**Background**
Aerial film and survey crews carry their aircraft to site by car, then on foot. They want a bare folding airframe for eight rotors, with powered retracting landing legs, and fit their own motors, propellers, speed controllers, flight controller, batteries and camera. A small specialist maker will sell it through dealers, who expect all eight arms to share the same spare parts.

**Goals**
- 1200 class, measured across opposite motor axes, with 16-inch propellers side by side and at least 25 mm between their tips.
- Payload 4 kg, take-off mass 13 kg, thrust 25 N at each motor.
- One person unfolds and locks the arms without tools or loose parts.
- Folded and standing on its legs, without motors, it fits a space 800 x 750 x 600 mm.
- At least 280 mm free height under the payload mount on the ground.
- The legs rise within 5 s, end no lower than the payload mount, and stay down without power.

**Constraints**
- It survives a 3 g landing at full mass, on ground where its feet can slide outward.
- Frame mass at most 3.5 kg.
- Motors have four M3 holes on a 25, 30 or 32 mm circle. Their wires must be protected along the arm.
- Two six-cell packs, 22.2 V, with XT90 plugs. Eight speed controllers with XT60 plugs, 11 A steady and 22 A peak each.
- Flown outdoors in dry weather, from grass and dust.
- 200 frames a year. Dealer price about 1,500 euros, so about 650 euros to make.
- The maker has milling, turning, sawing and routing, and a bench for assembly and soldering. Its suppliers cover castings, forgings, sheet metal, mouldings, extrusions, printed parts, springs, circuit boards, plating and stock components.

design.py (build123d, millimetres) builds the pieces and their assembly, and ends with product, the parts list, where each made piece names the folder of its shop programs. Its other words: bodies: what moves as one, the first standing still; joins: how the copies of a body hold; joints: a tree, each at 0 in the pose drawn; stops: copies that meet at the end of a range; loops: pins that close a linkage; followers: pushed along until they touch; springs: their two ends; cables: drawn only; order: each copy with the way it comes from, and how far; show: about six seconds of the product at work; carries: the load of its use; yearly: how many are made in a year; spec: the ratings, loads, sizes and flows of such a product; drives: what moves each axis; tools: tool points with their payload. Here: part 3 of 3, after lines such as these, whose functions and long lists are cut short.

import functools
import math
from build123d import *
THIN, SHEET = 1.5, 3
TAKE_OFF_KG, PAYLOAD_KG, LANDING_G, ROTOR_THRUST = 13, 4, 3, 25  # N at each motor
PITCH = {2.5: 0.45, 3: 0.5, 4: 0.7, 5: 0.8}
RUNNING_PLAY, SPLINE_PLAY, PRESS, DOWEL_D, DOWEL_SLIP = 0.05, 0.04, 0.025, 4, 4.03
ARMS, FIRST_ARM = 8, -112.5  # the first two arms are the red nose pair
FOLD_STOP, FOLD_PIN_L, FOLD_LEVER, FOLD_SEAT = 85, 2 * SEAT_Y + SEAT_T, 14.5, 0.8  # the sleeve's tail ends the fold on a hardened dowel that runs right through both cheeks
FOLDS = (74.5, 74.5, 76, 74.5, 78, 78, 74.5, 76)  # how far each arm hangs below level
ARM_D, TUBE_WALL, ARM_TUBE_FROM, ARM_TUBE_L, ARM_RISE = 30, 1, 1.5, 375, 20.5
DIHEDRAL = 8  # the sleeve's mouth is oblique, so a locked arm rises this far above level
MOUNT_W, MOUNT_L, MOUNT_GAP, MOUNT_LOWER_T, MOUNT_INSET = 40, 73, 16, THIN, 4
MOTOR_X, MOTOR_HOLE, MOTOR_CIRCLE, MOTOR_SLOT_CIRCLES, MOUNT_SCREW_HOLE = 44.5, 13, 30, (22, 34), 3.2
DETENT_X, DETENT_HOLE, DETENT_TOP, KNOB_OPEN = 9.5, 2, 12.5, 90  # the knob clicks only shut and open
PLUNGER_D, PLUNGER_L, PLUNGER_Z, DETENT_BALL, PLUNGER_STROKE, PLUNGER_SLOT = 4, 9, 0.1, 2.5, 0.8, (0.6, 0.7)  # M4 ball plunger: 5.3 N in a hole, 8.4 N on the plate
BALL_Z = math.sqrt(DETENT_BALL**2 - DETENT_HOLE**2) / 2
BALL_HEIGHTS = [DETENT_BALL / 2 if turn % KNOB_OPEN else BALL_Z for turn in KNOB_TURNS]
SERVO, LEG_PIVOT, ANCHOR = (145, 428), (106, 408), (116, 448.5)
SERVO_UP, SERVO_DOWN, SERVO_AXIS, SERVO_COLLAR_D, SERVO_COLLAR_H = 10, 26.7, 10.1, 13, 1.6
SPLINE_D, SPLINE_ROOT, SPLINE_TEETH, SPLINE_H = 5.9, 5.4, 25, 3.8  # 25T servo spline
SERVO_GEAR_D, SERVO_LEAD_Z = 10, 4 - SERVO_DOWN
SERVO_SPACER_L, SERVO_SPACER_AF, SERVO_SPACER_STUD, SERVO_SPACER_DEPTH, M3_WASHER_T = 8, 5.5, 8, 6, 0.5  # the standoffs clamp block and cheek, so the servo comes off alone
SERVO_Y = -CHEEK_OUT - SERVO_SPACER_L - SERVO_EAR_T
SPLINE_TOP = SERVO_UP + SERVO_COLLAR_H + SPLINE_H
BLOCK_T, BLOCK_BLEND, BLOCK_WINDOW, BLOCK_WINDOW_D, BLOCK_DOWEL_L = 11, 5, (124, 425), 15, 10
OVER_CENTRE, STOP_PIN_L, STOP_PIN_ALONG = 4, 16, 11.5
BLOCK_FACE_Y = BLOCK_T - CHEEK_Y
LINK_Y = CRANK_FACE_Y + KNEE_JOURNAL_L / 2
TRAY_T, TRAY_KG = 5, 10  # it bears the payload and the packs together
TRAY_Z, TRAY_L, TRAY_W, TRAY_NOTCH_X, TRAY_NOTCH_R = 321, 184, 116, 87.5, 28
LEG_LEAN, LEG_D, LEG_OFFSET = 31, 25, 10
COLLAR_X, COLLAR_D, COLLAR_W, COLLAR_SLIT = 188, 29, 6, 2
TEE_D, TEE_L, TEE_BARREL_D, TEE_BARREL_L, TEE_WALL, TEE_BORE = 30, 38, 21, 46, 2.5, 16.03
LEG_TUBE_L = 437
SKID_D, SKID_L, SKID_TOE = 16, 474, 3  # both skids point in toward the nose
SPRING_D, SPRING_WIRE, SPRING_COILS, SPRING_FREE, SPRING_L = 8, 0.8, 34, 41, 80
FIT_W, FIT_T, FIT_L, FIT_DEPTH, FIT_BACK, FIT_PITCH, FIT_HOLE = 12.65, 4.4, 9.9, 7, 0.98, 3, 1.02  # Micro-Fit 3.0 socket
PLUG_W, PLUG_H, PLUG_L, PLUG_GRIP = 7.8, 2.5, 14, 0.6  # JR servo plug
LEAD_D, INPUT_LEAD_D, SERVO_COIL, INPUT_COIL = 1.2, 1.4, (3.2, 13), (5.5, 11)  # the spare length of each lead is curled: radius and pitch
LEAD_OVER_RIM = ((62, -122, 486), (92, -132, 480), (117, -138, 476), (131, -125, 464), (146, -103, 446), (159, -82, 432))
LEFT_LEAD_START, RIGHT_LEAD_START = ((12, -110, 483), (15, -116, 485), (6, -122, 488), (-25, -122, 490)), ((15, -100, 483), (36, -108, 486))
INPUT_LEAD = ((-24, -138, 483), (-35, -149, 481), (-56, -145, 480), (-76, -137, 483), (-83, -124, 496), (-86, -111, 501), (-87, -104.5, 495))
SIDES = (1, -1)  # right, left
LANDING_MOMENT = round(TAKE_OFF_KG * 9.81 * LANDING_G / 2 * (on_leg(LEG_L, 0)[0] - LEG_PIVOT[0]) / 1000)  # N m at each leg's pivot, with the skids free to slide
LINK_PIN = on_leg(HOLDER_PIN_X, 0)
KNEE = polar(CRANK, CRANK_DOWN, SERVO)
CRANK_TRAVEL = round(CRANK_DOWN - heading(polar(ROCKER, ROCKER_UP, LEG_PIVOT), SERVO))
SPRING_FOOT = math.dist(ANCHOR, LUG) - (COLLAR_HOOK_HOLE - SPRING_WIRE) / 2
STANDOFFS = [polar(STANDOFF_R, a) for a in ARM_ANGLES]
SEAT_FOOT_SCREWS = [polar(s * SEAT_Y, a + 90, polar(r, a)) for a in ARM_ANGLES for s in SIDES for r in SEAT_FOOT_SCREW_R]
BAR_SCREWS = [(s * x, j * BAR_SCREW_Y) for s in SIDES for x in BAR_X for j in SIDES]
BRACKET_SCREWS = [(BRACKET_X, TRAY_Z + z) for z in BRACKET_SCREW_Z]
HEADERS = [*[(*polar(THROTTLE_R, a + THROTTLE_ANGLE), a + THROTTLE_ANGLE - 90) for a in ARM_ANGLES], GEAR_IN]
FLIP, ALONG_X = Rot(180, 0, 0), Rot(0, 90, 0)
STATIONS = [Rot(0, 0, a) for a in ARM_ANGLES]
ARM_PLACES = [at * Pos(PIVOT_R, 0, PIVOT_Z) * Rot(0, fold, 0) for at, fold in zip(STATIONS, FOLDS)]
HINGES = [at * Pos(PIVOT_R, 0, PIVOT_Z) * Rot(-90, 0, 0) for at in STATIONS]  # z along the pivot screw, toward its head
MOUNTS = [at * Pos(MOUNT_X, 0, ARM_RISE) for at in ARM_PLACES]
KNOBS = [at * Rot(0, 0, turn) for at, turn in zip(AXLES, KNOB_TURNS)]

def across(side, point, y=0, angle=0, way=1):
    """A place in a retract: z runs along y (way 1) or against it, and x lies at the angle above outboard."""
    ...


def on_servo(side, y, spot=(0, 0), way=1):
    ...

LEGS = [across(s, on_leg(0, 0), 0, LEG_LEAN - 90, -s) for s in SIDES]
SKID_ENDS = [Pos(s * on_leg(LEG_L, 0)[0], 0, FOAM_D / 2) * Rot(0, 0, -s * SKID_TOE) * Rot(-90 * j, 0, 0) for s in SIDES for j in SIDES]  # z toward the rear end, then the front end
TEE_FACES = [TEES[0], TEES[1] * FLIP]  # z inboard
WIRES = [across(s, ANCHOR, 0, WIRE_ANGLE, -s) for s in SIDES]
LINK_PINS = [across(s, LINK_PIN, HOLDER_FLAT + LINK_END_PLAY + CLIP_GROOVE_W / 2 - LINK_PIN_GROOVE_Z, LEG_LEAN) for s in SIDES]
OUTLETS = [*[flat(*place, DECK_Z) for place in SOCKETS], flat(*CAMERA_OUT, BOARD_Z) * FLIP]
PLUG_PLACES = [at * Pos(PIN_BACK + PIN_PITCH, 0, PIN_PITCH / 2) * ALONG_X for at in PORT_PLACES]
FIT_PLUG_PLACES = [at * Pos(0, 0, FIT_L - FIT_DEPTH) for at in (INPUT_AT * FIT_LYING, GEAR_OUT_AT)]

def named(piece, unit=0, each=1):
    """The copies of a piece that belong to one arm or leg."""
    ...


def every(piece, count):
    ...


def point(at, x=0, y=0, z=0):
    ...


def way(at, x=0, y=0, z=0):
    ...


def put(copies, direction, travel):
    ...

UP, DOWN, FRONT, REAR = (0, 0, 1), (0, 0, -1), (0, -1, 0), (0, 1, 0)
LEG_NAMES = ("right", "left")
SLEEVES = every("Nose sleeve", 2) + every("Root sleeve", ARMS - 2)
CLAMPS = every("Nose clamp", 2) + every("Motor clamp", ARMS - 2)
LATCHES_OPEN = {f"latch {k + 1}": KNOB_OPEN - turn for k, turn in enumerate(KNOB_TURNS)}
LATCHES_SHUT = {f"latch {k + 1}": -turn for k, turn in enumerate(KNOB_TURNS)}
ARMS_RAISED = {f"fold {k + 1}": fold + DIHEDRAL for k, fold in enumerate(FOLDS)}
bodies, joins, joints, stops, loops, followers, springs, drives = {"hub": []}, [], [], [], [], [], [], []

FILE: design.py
arm_steps, knob_steps, retract_steps = [], [], []

for k, (at, hinge, knob_at, fold, ball_z) in enumerate(zip(ARM_PLACES, HINGES, KNOBS, FOLDS, BALL_HEIGHTS)):
    n, up, nut_side = k + 1, way(at, z=1), way(hinge, z=-1)
    cheeks, nylons, waves = (named(piece, k, 2) for piece in ("Seat cheek", "Friction washer", "Wave washer"))
    bodies[f"arm {n}"] = [SLEEVES[k], CLAMPS[k], *[c for piece, each in (("Arm tube", 1), ("Rivet", 1), ("Rivet mandrel", 1), ("Clamp screw", 2), ("Motor plate", 1), ("Lower mount plate", 1), ("Mount spacer", 2), ("Motor plate screw", 4), ("Lower plate screw", 4)) for c in named(piece, k, each)]]
    bodies[f"knob {n}"], bodies[f"ball {n}"] = [f"Knob-{n}", f"Detent plunger-{n}"], [f"Detent ball-{n}"]
    joins += [[f"Arm tube-{n}", SLEEVES[k], "glue"], [CLAMPS[k], f"Arm tube-{n}", "clamp"]]
    joins += [[f"Fold pin-{n}", cheek_copy, "press"] for cheek_copy in cheeks]
    joins.append([f"Rivet-{n}", f"Rivet mandrel-{n}", "crimp"])  # the set rivet closes round the head of its broken mandrel
    joints += [
        {"name": f"fold {n}", "type": "hinge", "on": "hub", "moves": f"arm {n}", "at": point(hinge), "axis": way(hinge, z=-1), "range": [fold - FOLD_STOP, fold + DIHEDRAL],
         "after": {f"latch {n}": LATCHES_OPEN[f"latch {n}"]}, "holds_by": [nylons[0], SLEEVES[k]]},
        {"name": f"latch {n}", "type": "hinge", "on": "hub", "moves": f"knob {n}", "at": point(knob_at), "axis": UP, "holds_by": [f"Detent ball-{n}", "Upper plate-1"]},
        {"name": f"detent {n}", "type": "slide", "on": f"knob {n}", "moves": f"ball {n}", "at": point(knob_at, -DETENT_X, 0, ball_z), "axis": UP, "range": [BALL_Z - ball_z, DETENT_BALL / 2 + PLUNGER_Z - ball_z]},
    ]
    stops += [{"joint": f"fold {n}", "at": fold + DIHEDRAL, "between": [SLEEVES[k], cheeks[0]]}, {"joint": f"fold {n}", "at": fold - FOLD_STOP, "between": [SLEEVES[k], f"Fold pin-{n}"]}]
    followers.append({"joint": f"detent {n}", "between": [f"Detent ball-{n}", "Upper plate-1"], "toward": -1})
    knob_steps += [{"group": f"knob {n}", "steps": [{"put": [f"Knob-{n}"]}, put([f"Detent plunger-{n}", f"Detent ball-{n}"], DOWN, 12)]}, put([f"@knob {n}"], UP, 15)]
    arm_steps += [
        {"group": f"arm {n}", "steps": [
            {"put": [CLAMPS[k]]},
            put([f"Motor plate-{n}"], up, 20),
            put(named("Mount spacer", k, 2), way(at, z=-1), 20),
            put(named("Motor plate screw", k, 4), up, 15),
            put([f"Lower mount plate-{n}"], way(at, z=-1), 20),
            put(named("Lower plate screw", k, 4), way(at, z=-1), 15),
            put([f"Arm tube-{n}"], way(at, x=-1), 45),
            put([SLEEVES[k]], way(at, x=-1), 50),
            put([f"Rivet-{n}", f"Rivet mandrel-{n}"], up, 20),  # the tube is drilled through the sleeve's hole, once the glue has set
            put(named("Clamp screw", k, 2), up, 20),  # on a jig that holds the motor face square to the pivot
        ]},
        {"group": f"hinge {n}", "steps": [  # it is stacked on its screw, which lines the cheeks up before they are screwed to the plates
            {"put": [f"Arm pivot screw-{n}"]},
            *[put([copy], nut_side, 55) for copy in (cheeks[0], f"Fold pin-{n}", waves[0], nylons[0], f"@arm {n}", nylons[1], waves[1], cheeks[1], f"Arm pivot nut-{n}")],
        ]},
        put([f"@hinge {n}"], UP, 20),
        *[{"put": every("Lower hub screw", len(STANDOFFS + SEAT_FOOT_SCREWS))[ARMS + 4 * k + 2 * j:][:2], "path": [[0, 0, -12], way(STATIONS[k], y=25 * s)]} for j, s in enumerate(SIDES)],
    ]

for i, (side, name, at) in enumerate(zip(SIDES, LEG_NAMES, LEGS)):
    n, axis, down_leg, skid_ends = i + 1, (0, -side, 0), way(at, x=1), [way(end, z=1) for end in SKID_ENDS[2 * i:2 * i + 2]]
    foams, caps, clips = named("Foam sleeve", i, 2), named("Skid cap", i, 2), named("Link clip", i, 2)
    bodies[f"{name} crank"] = [f"{piece}-{n}" for piece in ("Crank", "Servo output", "Spline washer", "Spline screw", "Knee bush", "Knee screw")]
    bodies[f"{name} link"] = [f"Link-{n}"]
    bodies[f"{name} leg"] = [*[f"{piece}-{n}" for piece in ("Leg holder", "Holder screw", "Leg tube", "Link washer", "Link pin", "Collar", "Collar screw", "Tee", "Skid tube")],
                             *clips, *named("Tee screw", i, 4), *named("Tee nut", i, 4), *foams, *caps]
    bodies[f"{name} wire"] = [f"Wire link-{n}", *named("Ferrule", i, 2), f"Leg spring-{n}"]  # the spring only swings with the wire: it is hooked at both ends
    joins += [*[[copy, f"Bearing block-{n}", "press"] for copy in (f"Stop pin-{n}", f"Crank bush-{n}", *named("Block dowel", i, 2))], *[[clip_copy, f"Link pin-{n}", "snap"] for clip_copy in clips],
              [f"Leg holder-{n}", f"Leg tube-{n}", "clamp"], [f"Collar-{n}", f"Leg tube-{n}", "clamp"], [f"Tee-{n}", f"Leg tube-{n}", "clamp"], [f"Tee-{n}", f"Skid tube-{n}", "clamp"],
              *[[ferrule_copy, f"Wire link-{n}", "crimp"] for ferrule_copy in named("Ferrule", i, 2)]]
    joins += [[soft, f"Skid tube-{n}", "press"] for soft in foams + caps]  # they are stretched over the tube by hand
    joints += [
        {"name": f"{name} servo", "type": "hinge", "on": "hub", "moves": f"{name} crank", "at": point(on_servo(side, BLOCK_FACE_Y - BLOCK_T / 2)), "axis": (0, side, 0), "range": [0, CRANK_TRAVEL],
         "after": LATCHES_OPEN | ARMS_RAISED, "lifted": True},
        {"name": f"{name} knee", "type": "hinge", "on": f"{name} crank", "moves": f"{name} link", "at": point(across(side, KNEE, LINK_Y)), "axis": axis},
        {"name": f"{name} retract", "type": "hinge", "on": "hub", "moves": f"{name} leg", "at": point(across(side, LEG_PIVOT)), "axis": axis},
        {"name": f"{name} wire swing", "type": "hinge", "on": "hub", "moves": f"{name} wire", "at": point(WIRES[i]), "axis": axis},
    ]
    stops.append({"joint": f"{name} servo", "at": 0, "between": [f"Crank-{n}", f"Stop pin-{n}"]})
    loops += [{"between": [f"{name} link", f"{name} leg"], "at": point(across(side, LINK_PIN, LINK_Y)), "axis": axis},
              {"between": [f"{name} wire", f"{name} leg"], "type": "slot", "at": point(WIRES[i], SPRING_FOOT), "axis": axis, "along": way(WIRES[i], x=1)}]
    springs.append({"copy": f"Leg spring-{n}", "from": [f"{name} wire", point(WIRES[i], SPRING_FOOT - SPRING_L)], "to": [f"{name} leg", point(WIRES[i], SPRING_FOOT)]})
    drives.append({"joint": f"{name} servo", "by": [f"Servo case-{n}", f"Servo output-{n}"], "rated": 0.67, "peak": 2, "speed": 45})
    front_cheek, rear_cheek = named("Retract cheek", i, 2)
    steps = [
        {"put": [front_cheek]},
        {"group": f"{name} leg", "steps": [
            {"put": [f"Leg tube-{n}"]},
            put([f"Collar-{n}"], way(at, x=-1), COLLAR_X + 10),
            put([f"Collar screw-{n}"], FRONT, 15),
            put([f"Leg holder-{n}"], way(at, x=-1), 45),
            put([f"Holder screw-{n}"], axis, 25),  # then the clamped tube is drilled and reamed through the holder's hole
            put([f"Tee-{n}"], down_leg, 35),
            put([f"Skid tube-{n}"], skid_ends[1], SKID_L / 2 + TEE_BARREL_L),
            put(named("Tee screw", i, 4), way(TEE_FACES[i], z=1), 25),
            put(named("Tee nut", i, 4), way(TEE_FACES[i], z=-1), 20),
            *[put([soft], end, travel) for copies, travel in ((foams, 135), (caps, 15)) for soft, end in zip(copies, skid_ends)],
        ]},
        {"group": f"{name} crank", "steps": [
            {"put": [f"Crank-{n}"]},
            put([f"Link-{n}"], REAR, 10),
            put([f"Knee bush-{n}"], REAR, 10),
            put([f"Knee screw-{n}"], REAR, 12),
        ]},
        {"group": f"{name} block", "steps": [
            {"put": [f"Bearing block-{n}"]},
            put([f"Stop pin-{n}", f"Crank bush-{n}"], REAR, 18),
            put(named("Block dowel", i, 2), FRONT, 12),
        ]},
        put([f"@{name} block"], REAR, 10),
        put(named("Servo spacer", i, 4), FRONT, 12),
        put([f"@{name} crank"], REAR, 20),
        put([f"Servo case-{n}", f"Servo output-{n}"], FRONT, 25),  # the crank centres it by its spline
        put(named("Servo washer", i, 4), FRONT, 30),
        put(named("Servo screw", i, 4), FRONT, 40),
        put([f"Spline washer-{n}"], REAR, 20),
        put([f"Spline screw-{n}"], REAR, 25),
        put([*named("Retract bar", i, 2), f"Anchor post-{n}", named("Pivot bush", i, 2)[0]], REAR, 30),
        put(named("Cheek screw", 2 * i, 3), FRONT, 15),
        put([f"Link washer-{n}"], REAR, 10),
        put([f"@{name} leg"], REAR, 30),
        put([f"Link pin-{n}", named("Pivot bush", i, 2)[1]], REAR, 40),
        put(clips, way(LINK_PINS[i], x=-1), 20),
        {"put": [f"Wire link-{n}"], "in_place": "opened"},
        *[{"put": [copy], "in_place": "opened"} for copy in named("Ferrule", i, 2)],
        put([f"Leg spring-{n}"], FRONT, 15),  # it is hooked into the eye, stretched, and hooked into the lug
        put([rear_cheek], REAR, 15),
        put(named("Cheek screw", 2 * i + 1, 3), REAR, 15),
        *[put([washer], end, 15) for washer, end in zip(named("Leg pivot washer", i, 2), (FRONT, REAR))],
        put([f"Leg pivot screw-{n}"], FRONT, 100),
        put([f"Leg pivot nut-{n}"], REAR, 15),
    ]
    retract_steps += [{"group": f"{name} retract", "steps": steps}, put([f"@{name} retract"], DOWN, 30), put(named("Bar screw", i, len(BAR_SCREWS) // 2), UP, 15)]

SOLDERED = [*every("Power socket", ARMS), *every("Signal header", len(HEADERS)), "Main header-1", "Gear socket-1"]
SOLDERED_UNDER = [*every("Battery inlet", 2), f"Power socket-{len(OUTLETS)}"]
ON_CONTROLLER = [*every("Controller port", 2), "Input socket-1", *every("Trimmer", 2)]
joins += [[copy, "Power plate-1", "solder"] for copy in SOLDERED + SOLDERED_UNDER]
joins += [[copy, "Controller-1", "solder"] for copy in ON_CONTROLLER]
joins += [[f"Servo plug-{n}", f"Controller port-{n}", "press"] for n in (1, 2)]  # its sprung contacts grip the pins, and it pulls off by hand
joins += [["Input plug-1", "Input socket-1", "snap"], ["Input plug-2", "Gear socket-1", "snap"]]

BRACKET_BOLTS = 4 * len(BRACKET_SCREWS)
order = [
    {"put": ["Power plate-1"]},
    put(SOLDERED, UP, 15),
    put(SOLDERED_UNDER, DOWN, 15),
    put(every("Controller spacer", 3), UP, 10),
    {"group": "controller", "steps": [{"put": ["Controller-1"]}, put(ON_CONTROLLER, UP, 10)]},
    put(["@controller"], UP, 20),
    put(every("Controller screw", 3), UP, 20),
    put(every("Controller nut", 3), DOWN, 10),
    *[put([copy], way(at, z=1), 8) for copy, at in zip(every("Servo plug", 2) + every("Input plug", 2), PLUG_PLACES + FIT_PLUG_PLACES)],
    put(every("Standoff", ARMS), UP, 20),
    put(every("Lower hub screw", ARMS), DOWN, 15),
    *retract_steps,
    {"group": "tray", "steps": [{"put": ["Battery tray-1"]}, put(every("Tray bracket", 4), UP, 10), put(every("Tray screw", 4), DOWN, 15)]},
    put(["@tray"], DOWN, 30),
    *[step for first, end, back in ((0, REAR, FRONT), (1, FRONT, REAR))
      for step in (put(every("Bracket screw", BRACKET_BOLTS)[first::2], end, 25), put(every("Bracket nut", BRACKET_BOLTS)[first::2], back, 10))],
    *arm_steps,
    put(["Upper plate-1"], UP, 20),
    put(every("Upper hub screw", 2 * ARMS), UP, 15),
    put(every("Knob bush", ARMS), UP, 10),
    *knob_steps,
    put(every("Knob washer", ARMS), UP, 15),
    put(every("Knob screw", ARMS), UP, 35),
    *[{"put": [copy], "path": [[0, 0, -8], way(at, x=35)]} for piece in ("Knob nut washer", "Knob nut") for copy, at in zip(every(piece, ARMS), STATIONS)],
    put(["Star cover-1"], UP, 25),
    put(every("Cover screw", ARMS), UP, 15),
]


def lead(start, route, end, coil, curled, colours, d=LEAD_D, spacing=LEAD_D):
    """The three wires of a flat lead, from one place's z into the other's; between the two lengths in curled it winds round its route."""
    (radius, pitch), (curl_from, curl_to) = coil, curled
    line = Spline(start.position, *route, end.position, tangents=(way(start, z=1), way(end, z=-1)), tangent_scalars=(1, 1))
    count, flat_way, stations = round(line.length / pitch * 8), Vector(way(start, y=1)), []
    for n in range(count + 1):
        tangent = line.tangent_at(n / count)
        flat_way = (flat_way - tangent * flat_way.dot(tangent)).normalized()
        stations.append((line.length * n / count, line.position_at(n / count), flat_way, tangent.cross(flat_way)))
    twist = math.atan2(stations[-1][3].dot(Vector(way(end, y=1))), stations[-1][2].dot(Vector(way(end, y=1))))
    wires = []
    for k, colour in zip((-1, 0, 1), colours):
        points = []
        for run, at, u, v in stations:
            curl = math.sin(math.pi / 2 * max(0, min(1, (run - curl_from) / pitch, (line.length - curl_to - run) / pitch))) ** 2
            lie, wind = twist * run / line.length, 2 * math.pi * (run + 1.2 * k * d) / pitch
            points.append(at + (u * math.cos(lie) + v * math.sin(lie)) * k * spacing * (1 - curl) + (u * math.cos(wind) + v * math.sin(wind)) * radius * curl)
        ways = [Vector(way(start, z=1)), *[(b - a).normalized() for a, b in zip(points, points[2:])], Vector(way(end, z=-1))]
        through = [["hub", [round(c, 2) for c in points[n]], [round(c, 3) for c in ways[n]]] for n in [*range(0, count - 1, 2), count]]
        wires.append({"d": d, "finish": f"{colour} rubber", "through": through})
    return wires


PLUG_ENDS = [at * Pos(0, 0, PLUG_L) for at in PLUG_PLACES + FIT_PLUG_PLACES]
SERVO_OUTLETS = [on_servo(s, SERVO_Y) * Pos(SERVO_AXIS - 1.4, 0, SERVO_LEAD_Z) * ALONG_X for s in SIDES]
SERVO_WIRES = ("#f08020", "#d02020", "#5a2c1c")  # signal, plus, minus

cables = [
    *lead(PLUG_ENDS[1], [*RIGHT_LEAD_START, *LEAD_OVER_RIM], SERVO_OUTLETS[0], SERVO_COIL, (30, 18), SERVO_WIRES),
    *lead(PLUG_ENDS[0], [*LEFT_LEAD_START, *[(-x, y, z) for x, y, z in LEAD_OVER_RIM]], SERVO_OUTLETS[1], SERVO_COIL, (95, 18), SERVO_WIRES),
    *lead(PLUG_ENDS[2], INPUT_LEAD, PLUG_ENDS[3], INPUT_COIL, (14, 42), ("#151515", "#b01828", "#f0f0f0"), INPUT_LEAD_D, FIT_PITCH),
]

CARBON_LOOK, BLACK, RED = "#26272a plastic", "#141416 anodised", "#c4101c anodised"
LAMINATE = "phenolic laminate"
CARBON_TUBE = "carbon fibre epoxy, roll-wrapped, 70 GPa, 600 MPa"
ALLOY, HARD_ALLOY = "aluminium 6061-T6", "aluminium 7075-T6"
BRASS, STAINLESS, PIN_STEEL, SPRING_STEEL, NYLON, RUBBER = "brass C360", "stainless steel 304", "stainless steel 420", "spring steel", "PA6-GF30", "rubber EPDM"
RIVET_NAME = "blind rivet 3.2 x 6, dome head, aluminium, set through sleeve and tube"
PLUNGER_NAME = "threaded spring plunger M4 x 9 with a 2.5 ball, slotted, steel, 4 to 9 N"
SERVO_NAME = "hobby servo standard 60 g, digital, 270 deg, 2 N m"


def made(folder, material, finish, **more):
    return {"folder": folder, "material": material, "finish": finish, **more}


def bought(name, finish="blackened steel", **more):
    return {"bought": name, "finish": finish, **more}


def carbon_tube(diameter, length):
    """Stock tube of 1.5 g/cm3, bought cut to length."""
    grams = math.pi * (diameter - TUBE_WALL) * TUBE_WALL * length * 1.5e-3
    return bought(f"3K carbon fibre tube {diameter} x {diameter - 2 * TUBE_WALL} x {length}, twill, ground to h9", CARBON_LOOK, material=CARBON_TUBE, grams=round(grams, 1))


def m3_thread(male, start, end):
    return {"male": male, "d": 3, "pitch": PITCH[3], "from": [0, 0, start], "to": [0, 0, end]}


product = {
    "name": "Folding eight-arm multirotor frame",
    "yearly": 200,
    "pieces": {
        "Power plate": made("power_plate", "FR4", "#1e1e1e plastic"),
        "Upper plate": made("upper_plate", LAMINATE, CARBON_LOOK),
        "Star cover": made("star_cover", LAMINATE, CARBON_LOOK),
        "Standoff": made("standoff", ALLOY, RED),
        "Seat cheek": made("seat_cheek", ALLOY, BLACK),
        "Knob": made("knob", NYLON, "#ee2436 plastic"),
        "Knob bush": made("knob_bush", BRASS, "brass"),
        "Nose sleeve": made("root_sleeve", ALLOY, RED),
        "Root sleeve": made("root_sleeve", ALLOY, BLACK),
        "Nose clamp": made("motor_clamp", ALLOY, RED),
        "Motor clamp": made("motor_clamp", ALLOY, BLACK),
        "Motor plate": made("motor_plate", LAMINATE, CARBON_LOOK),
        "Lower mount plate": made("lower_mount_plate", LAMINATE, CARBON_LOOK),
        "Mount spacer": made("mount_spacer", ALLOY, BLACK),
        "Retract cheek": made("retract_cheek", LAMINATE, CARBON_LOOK),
        "Retract bar": made("retract_bar", ALLOY, BLACK),
        "Anchor post": made("anchor_post", ALLOY, BLACK),
        "Bearing block": made("bearing_block", ALLOY, BLACK),
        "Crank": made("crank", HARD_ALLOY, BLACK),
        "Link": made("link", ALLOY, BLACK),
        "Knee bush": made("knee_bush", BRASS, "brass"),
        "Link pin": made("link_pin", PIN_STEEL, "stainless steel"),
        "Pivot bush": made("pivot_bush", HARD_ALLOY, BLACK),
        "Leg holder": made("leg_holder", ALLOY, BLACK),
        "Collar": made("collar", ALLOY, BLACK),
        "Tee": made("tee", NYLON, "black plastic"),
        "Foam sleeve": made("foam_sleeve", "foam", "#1a1a1c rubber"),
        "Skid cap": made("skid_cap", RUBBER, "black rubber"),
        "Wire link": made("wire_link", SPRING_STEEL, "zinc steel"),
        "Leg spring": made("leg_spring", STAINLESS, "stainless steel"),
        "Battery tray": made("battery_tray", LAMINATE, CARBON_LOOK),
        "Tray bracket": made("tray_bracket", ALLOY, BLACK),
        "Controller": made("controller", "FR4", "#1e1e1e plastic"),
        "Arm tube": carbon_tube(ARM_D, ARM_TUBE_L),
        "Leg tube": carbon_tube(LEG_D, LEG_TUBE_L),
        "Skid tube": carbon_tube(SKID_D, SKID_L),
        **{piece: bought("ISO7380 M3x8") for piece in ("Lower hub screw", "Upper hub screw", "Lower plate screw", "Bar screw", "Cheek screw", "Servo screw")},
        **{piece: bought("ISO7380 M3x10") for piece in ("Cover screw", "Motor plate screw", "Tray screw")},
        **{piece: bought("ISO10511 M3", "zinc steel") for piece in ("Knob nut", "Bracket nut")},
        **{piece: bought("ISO7089 M3", "zinc steel") for piece in ("Servo washer", "Spline washer", "Knob nut washer")},
        "Clamp screw": bought("ISO4762 M2.5x10"),
        "Controller screw": bought("ISO4762 M2.5x16"),
        "Collar screw": bought("ISO4762 M2.5x10"),
        "Tee screw": bought("ISO4762 M2.5x12"),
        "Knob screw": bought("ISO4762 M3x20"),
        "Arm pivot screw": bought("ISO4762 M4x50"),
        "Spline screw": bought("ISO7380 M3x5"),
        "Knee screw": bought("ISO7380 M4x8"),
        "Leg pivot screw": bought("ISO4762 M5x90"),
        "Holder screw": bought("ISO4762 M3x10"),
        "Bracket screw": bought("ISO4762 M3x20", "stainless steel"),
        "Arm pivot nut": bought("ISO10511 M4", "zinc steel"),
        "Leg pivot nut": bought("ISO7040 M5", "zinc steel"),
        "Tee nut": bought("ISO10511 M2.5", "zinc steel"),
        "Controller nut": bought("ISO10511 M2.5", "zinc steel"),
        "Friction washer": bought("NYLON M4", "black plastic"),
        "Wave washer": bought("DIN137 M4"),
        "Knob washer": bought("small washer ISO 7092 M3, 3.2 x 6 x 0.5", "zinc steel", material="mild steel", grams=0.08),
        "Controller spacer": bought("round spacer M2.5 x 8, bore 2.7, outside 5, nylon", "black plastic", material="pa6", grams=0.13),
        "Link washer": bought("ISO7089 M8", "zinc steel"),
        "Link clip": bought("DIN6799 6"),
        "Leg pivot washer": bought("ISO7089 M5"),
        "Detent plunger": bought(PLUNGER_NAME, material="mild steel", grams=0.67, threads=[{"male": True, "d": PLUNGER_D, "pitch": PITCH[PLUNGER_D], "from": [0, 0, PLUNGER_L], "to": [0, 0, 0]}]),
        "Detent ball": bought(PLUNGER_NAME, "hardened steel", material="hardened steel", grams=0.064),
        "Stop pin": bought(f"ISO2338 {DOWEL_D}x{STOP_PIN_L}", "steel"),
        "Block dowel": bought(f"ISO2338 {DOWEL_D}x{BLOCK_DOWEL_L}", "steel"),
        "Fold pin": bought(f"hardened dowel pin {DOWEL_D} m6 x {FOLD_PIN_L}, steel, ISO 8734", material="hardened steel, 60 HRC", grams=3.9),
        "Crank bush": bought("flanged composite bush 14 x 16 x 12, flange 22", "tin-plated steel", material="mild steel strip with sintered bronze and PTFE lining", grams=5.8),
        "Servo spacer": bought("male-female hexagon standoff M3 x 8 + 8, 5.5 across flats, steel", material="mild steel", grams=1.7,
                               threads=[m3_thread(True, 0, -SERVO_SPACER_STUD), m3_thread(False, SERVO_SPACER_L, SERVO_SPACER_L - SERVO_SPACER_DEPTH)]),
        "Rivet": bought(RIVET_NAME, "aluminium", material="aluminium AlMg3.5", grams=0.16, set=True),
        "Rivet mandrel": bought(RIVET_NAME, "zinc steel", material="mild steel", grams=0.18),
        "Ferrule": bought("open crimp ferrule for 0.8 wire, black", BLACK, material="aluminium", grams=0.2),
        "Servo case": bought(SERVO_NAME, "black plastic", material="pa6, glass-filled", grams=58.8),
        "Servo output": bought(SERVO_NAME, "brass", material="brass", grams=1.2, threads=[m3_thread(False, SPLINE_TOP, SPLINE_TOP - SPLINE_H - 1.5)]),
        "Power socket": bought("XT60PW-F board connector, female, 60 A", "#e0a92e plastic", material="nylon, brass contacts", grams=4),
        "Battery inlet": bought("XT90PW-M board connector, male, 90 A", "#e0a92e plastic", material="nylon, brass contacts", grams=9),
        "Signal header": bought("pin header 1x3, 2.54 mm pitch, straight", "black plastic", material="pbt, brass pins", grams=0.2),
        "Main header": bought("pin header 3x8, 2.54 mm pitch, straight", "#8a8d90 plastic", material="pbt, brass pins", grams=1.6),
        "Controller port": bought("pin header 1x3, 2.54 mm pitch, angled", "black plastic", material="pbt, brass pins", grams=0.25),
        "Trimmer": bought("trimmer potentiometer 10k, 0.25 W, side adjust", "#1670d8 plastic", material="pbt", grams=0.4),
        "Servo plug": bought("JR servo plug, 3 pins, 3 A", "black plastic", material="pbt", grams=0.4),
        "Input socket": bought("Micro-Fit 3.0 connector 43650-0300, 3 pins, angled, 5 A", "black plastic", material="lcp, brass pins", grams=0.8),
        "Gear socket": bought("Micro-Fit 3.0 connector 43650-0315, 3 pins, straight, 5 A", "black plastic", material="lcp, brass pins", grams=0.8),
        "Input plug": bought("Micro-Fit 3.0 plug 43645-0300, 3 pins, latched, 5 A", "black plastic", material="pbt", grams=0.6),
    },
    "bodies": bodies,
    "joins": joins,  # every screw in tapped metal also takes medium threadlocker
    "joints": joints,
    "stops": stops,
    "loops": loops,
    "followers": followers,
    "springs": springs,
    "drives": drives,
    "tools": [{"on": "Battery tray-1", "at": [0, 0, TRAY_Z], "payload_kg": PAYLOAD_KG}],
    "carries": [{"on": ["Battery tray-1"], "newtons": TRAY_KG * 9.81}],
    # Rails and what they feed:
    #   22.2 V, 88 A steady and 176 A in a burst: two matched, equally charged 6S flight batteries, through the two XT90 inlets and the power plate's copper, to eight female XT60 sockets at 11 and 22 A each.
    #     This rail has no fuse, since a blown one would drop the aircraft.
    #     The rotor motors, their speed controllers and the flight controller are the buyer's; throttle pulses run in the plate from the main header to a header at each arm.
    #   22.2 V, 2 A: a ninth female XT60 under the plate, behind a 3 A fuse, for a camera and a voltage sensor.
    #   5 V, 2 A: a step-down of its own on the power plate, behind a 4 A time-lag fuse that bears its capacitor's inrush, to the middle pins of the main, arm and gear-in headers: flight controller, receiver and opto speed controllers.
    #   6 V, 5 A: the second step-down, behind a like fuse, through the gear socket and the white, red and black lead (22 AWG), to the controller's input socket.
    #     Right and left servo, 2.3 A at stall each: the controller's right and left port and the orange, red and brown leads. Their position sensors are inside them.
    #     Each port has a 3 A fuse and a shunt; at over 1.5 A for half a second the controller takes the command back, so no servo stays stalled on its stop.
    #   5 V, 20 mA: the controller's own regulator, for its chip, trimmers and lamp. The gear signal comes in at the gear-in header.
    #   There is no brake, fan or stop button: pulling the battery cuts every drive, and the linkage past centre holds the legs down.
    "cables": cables,
    "order": order,
    "show": [
        {"move": LATCHES_OPEN, "seconds": 0.7},
        {"move": ARMS_RAISED, "seconds": 1.6},
        {"move": LATCHES_SHUT, "seconds": 0.7},
        {"move": {f"{name} servo": CRANK_TRAVEL for name in LEG_NAMES}, "seconds": 2},
        {"move": {f"{name} servo": 0 for name in LEG_NAMES}, "seconds": 1.5},
    ],
    "spec": {
        "grams": 3050,
        "volts": 22.2,
        "loads": [{"on": "Motor plate-1", "newtons": ROTOR_THRUST, "way": way(MOUNTS[0], z=1), "at": point(MOUNTS[0], MOTOR_X, 0, MOUNT_GAP / 2 + SHEET)},
                  {"on": "Battery tray-1", "newtons": round(TRAY_KG * 9.81 * LANDING_G), "way": DOWN, "at": [0, 0, TRAY_Z]},
                  {"joint": "right retract", "newton_metres": LANDING_MOMENT}],
    },
}
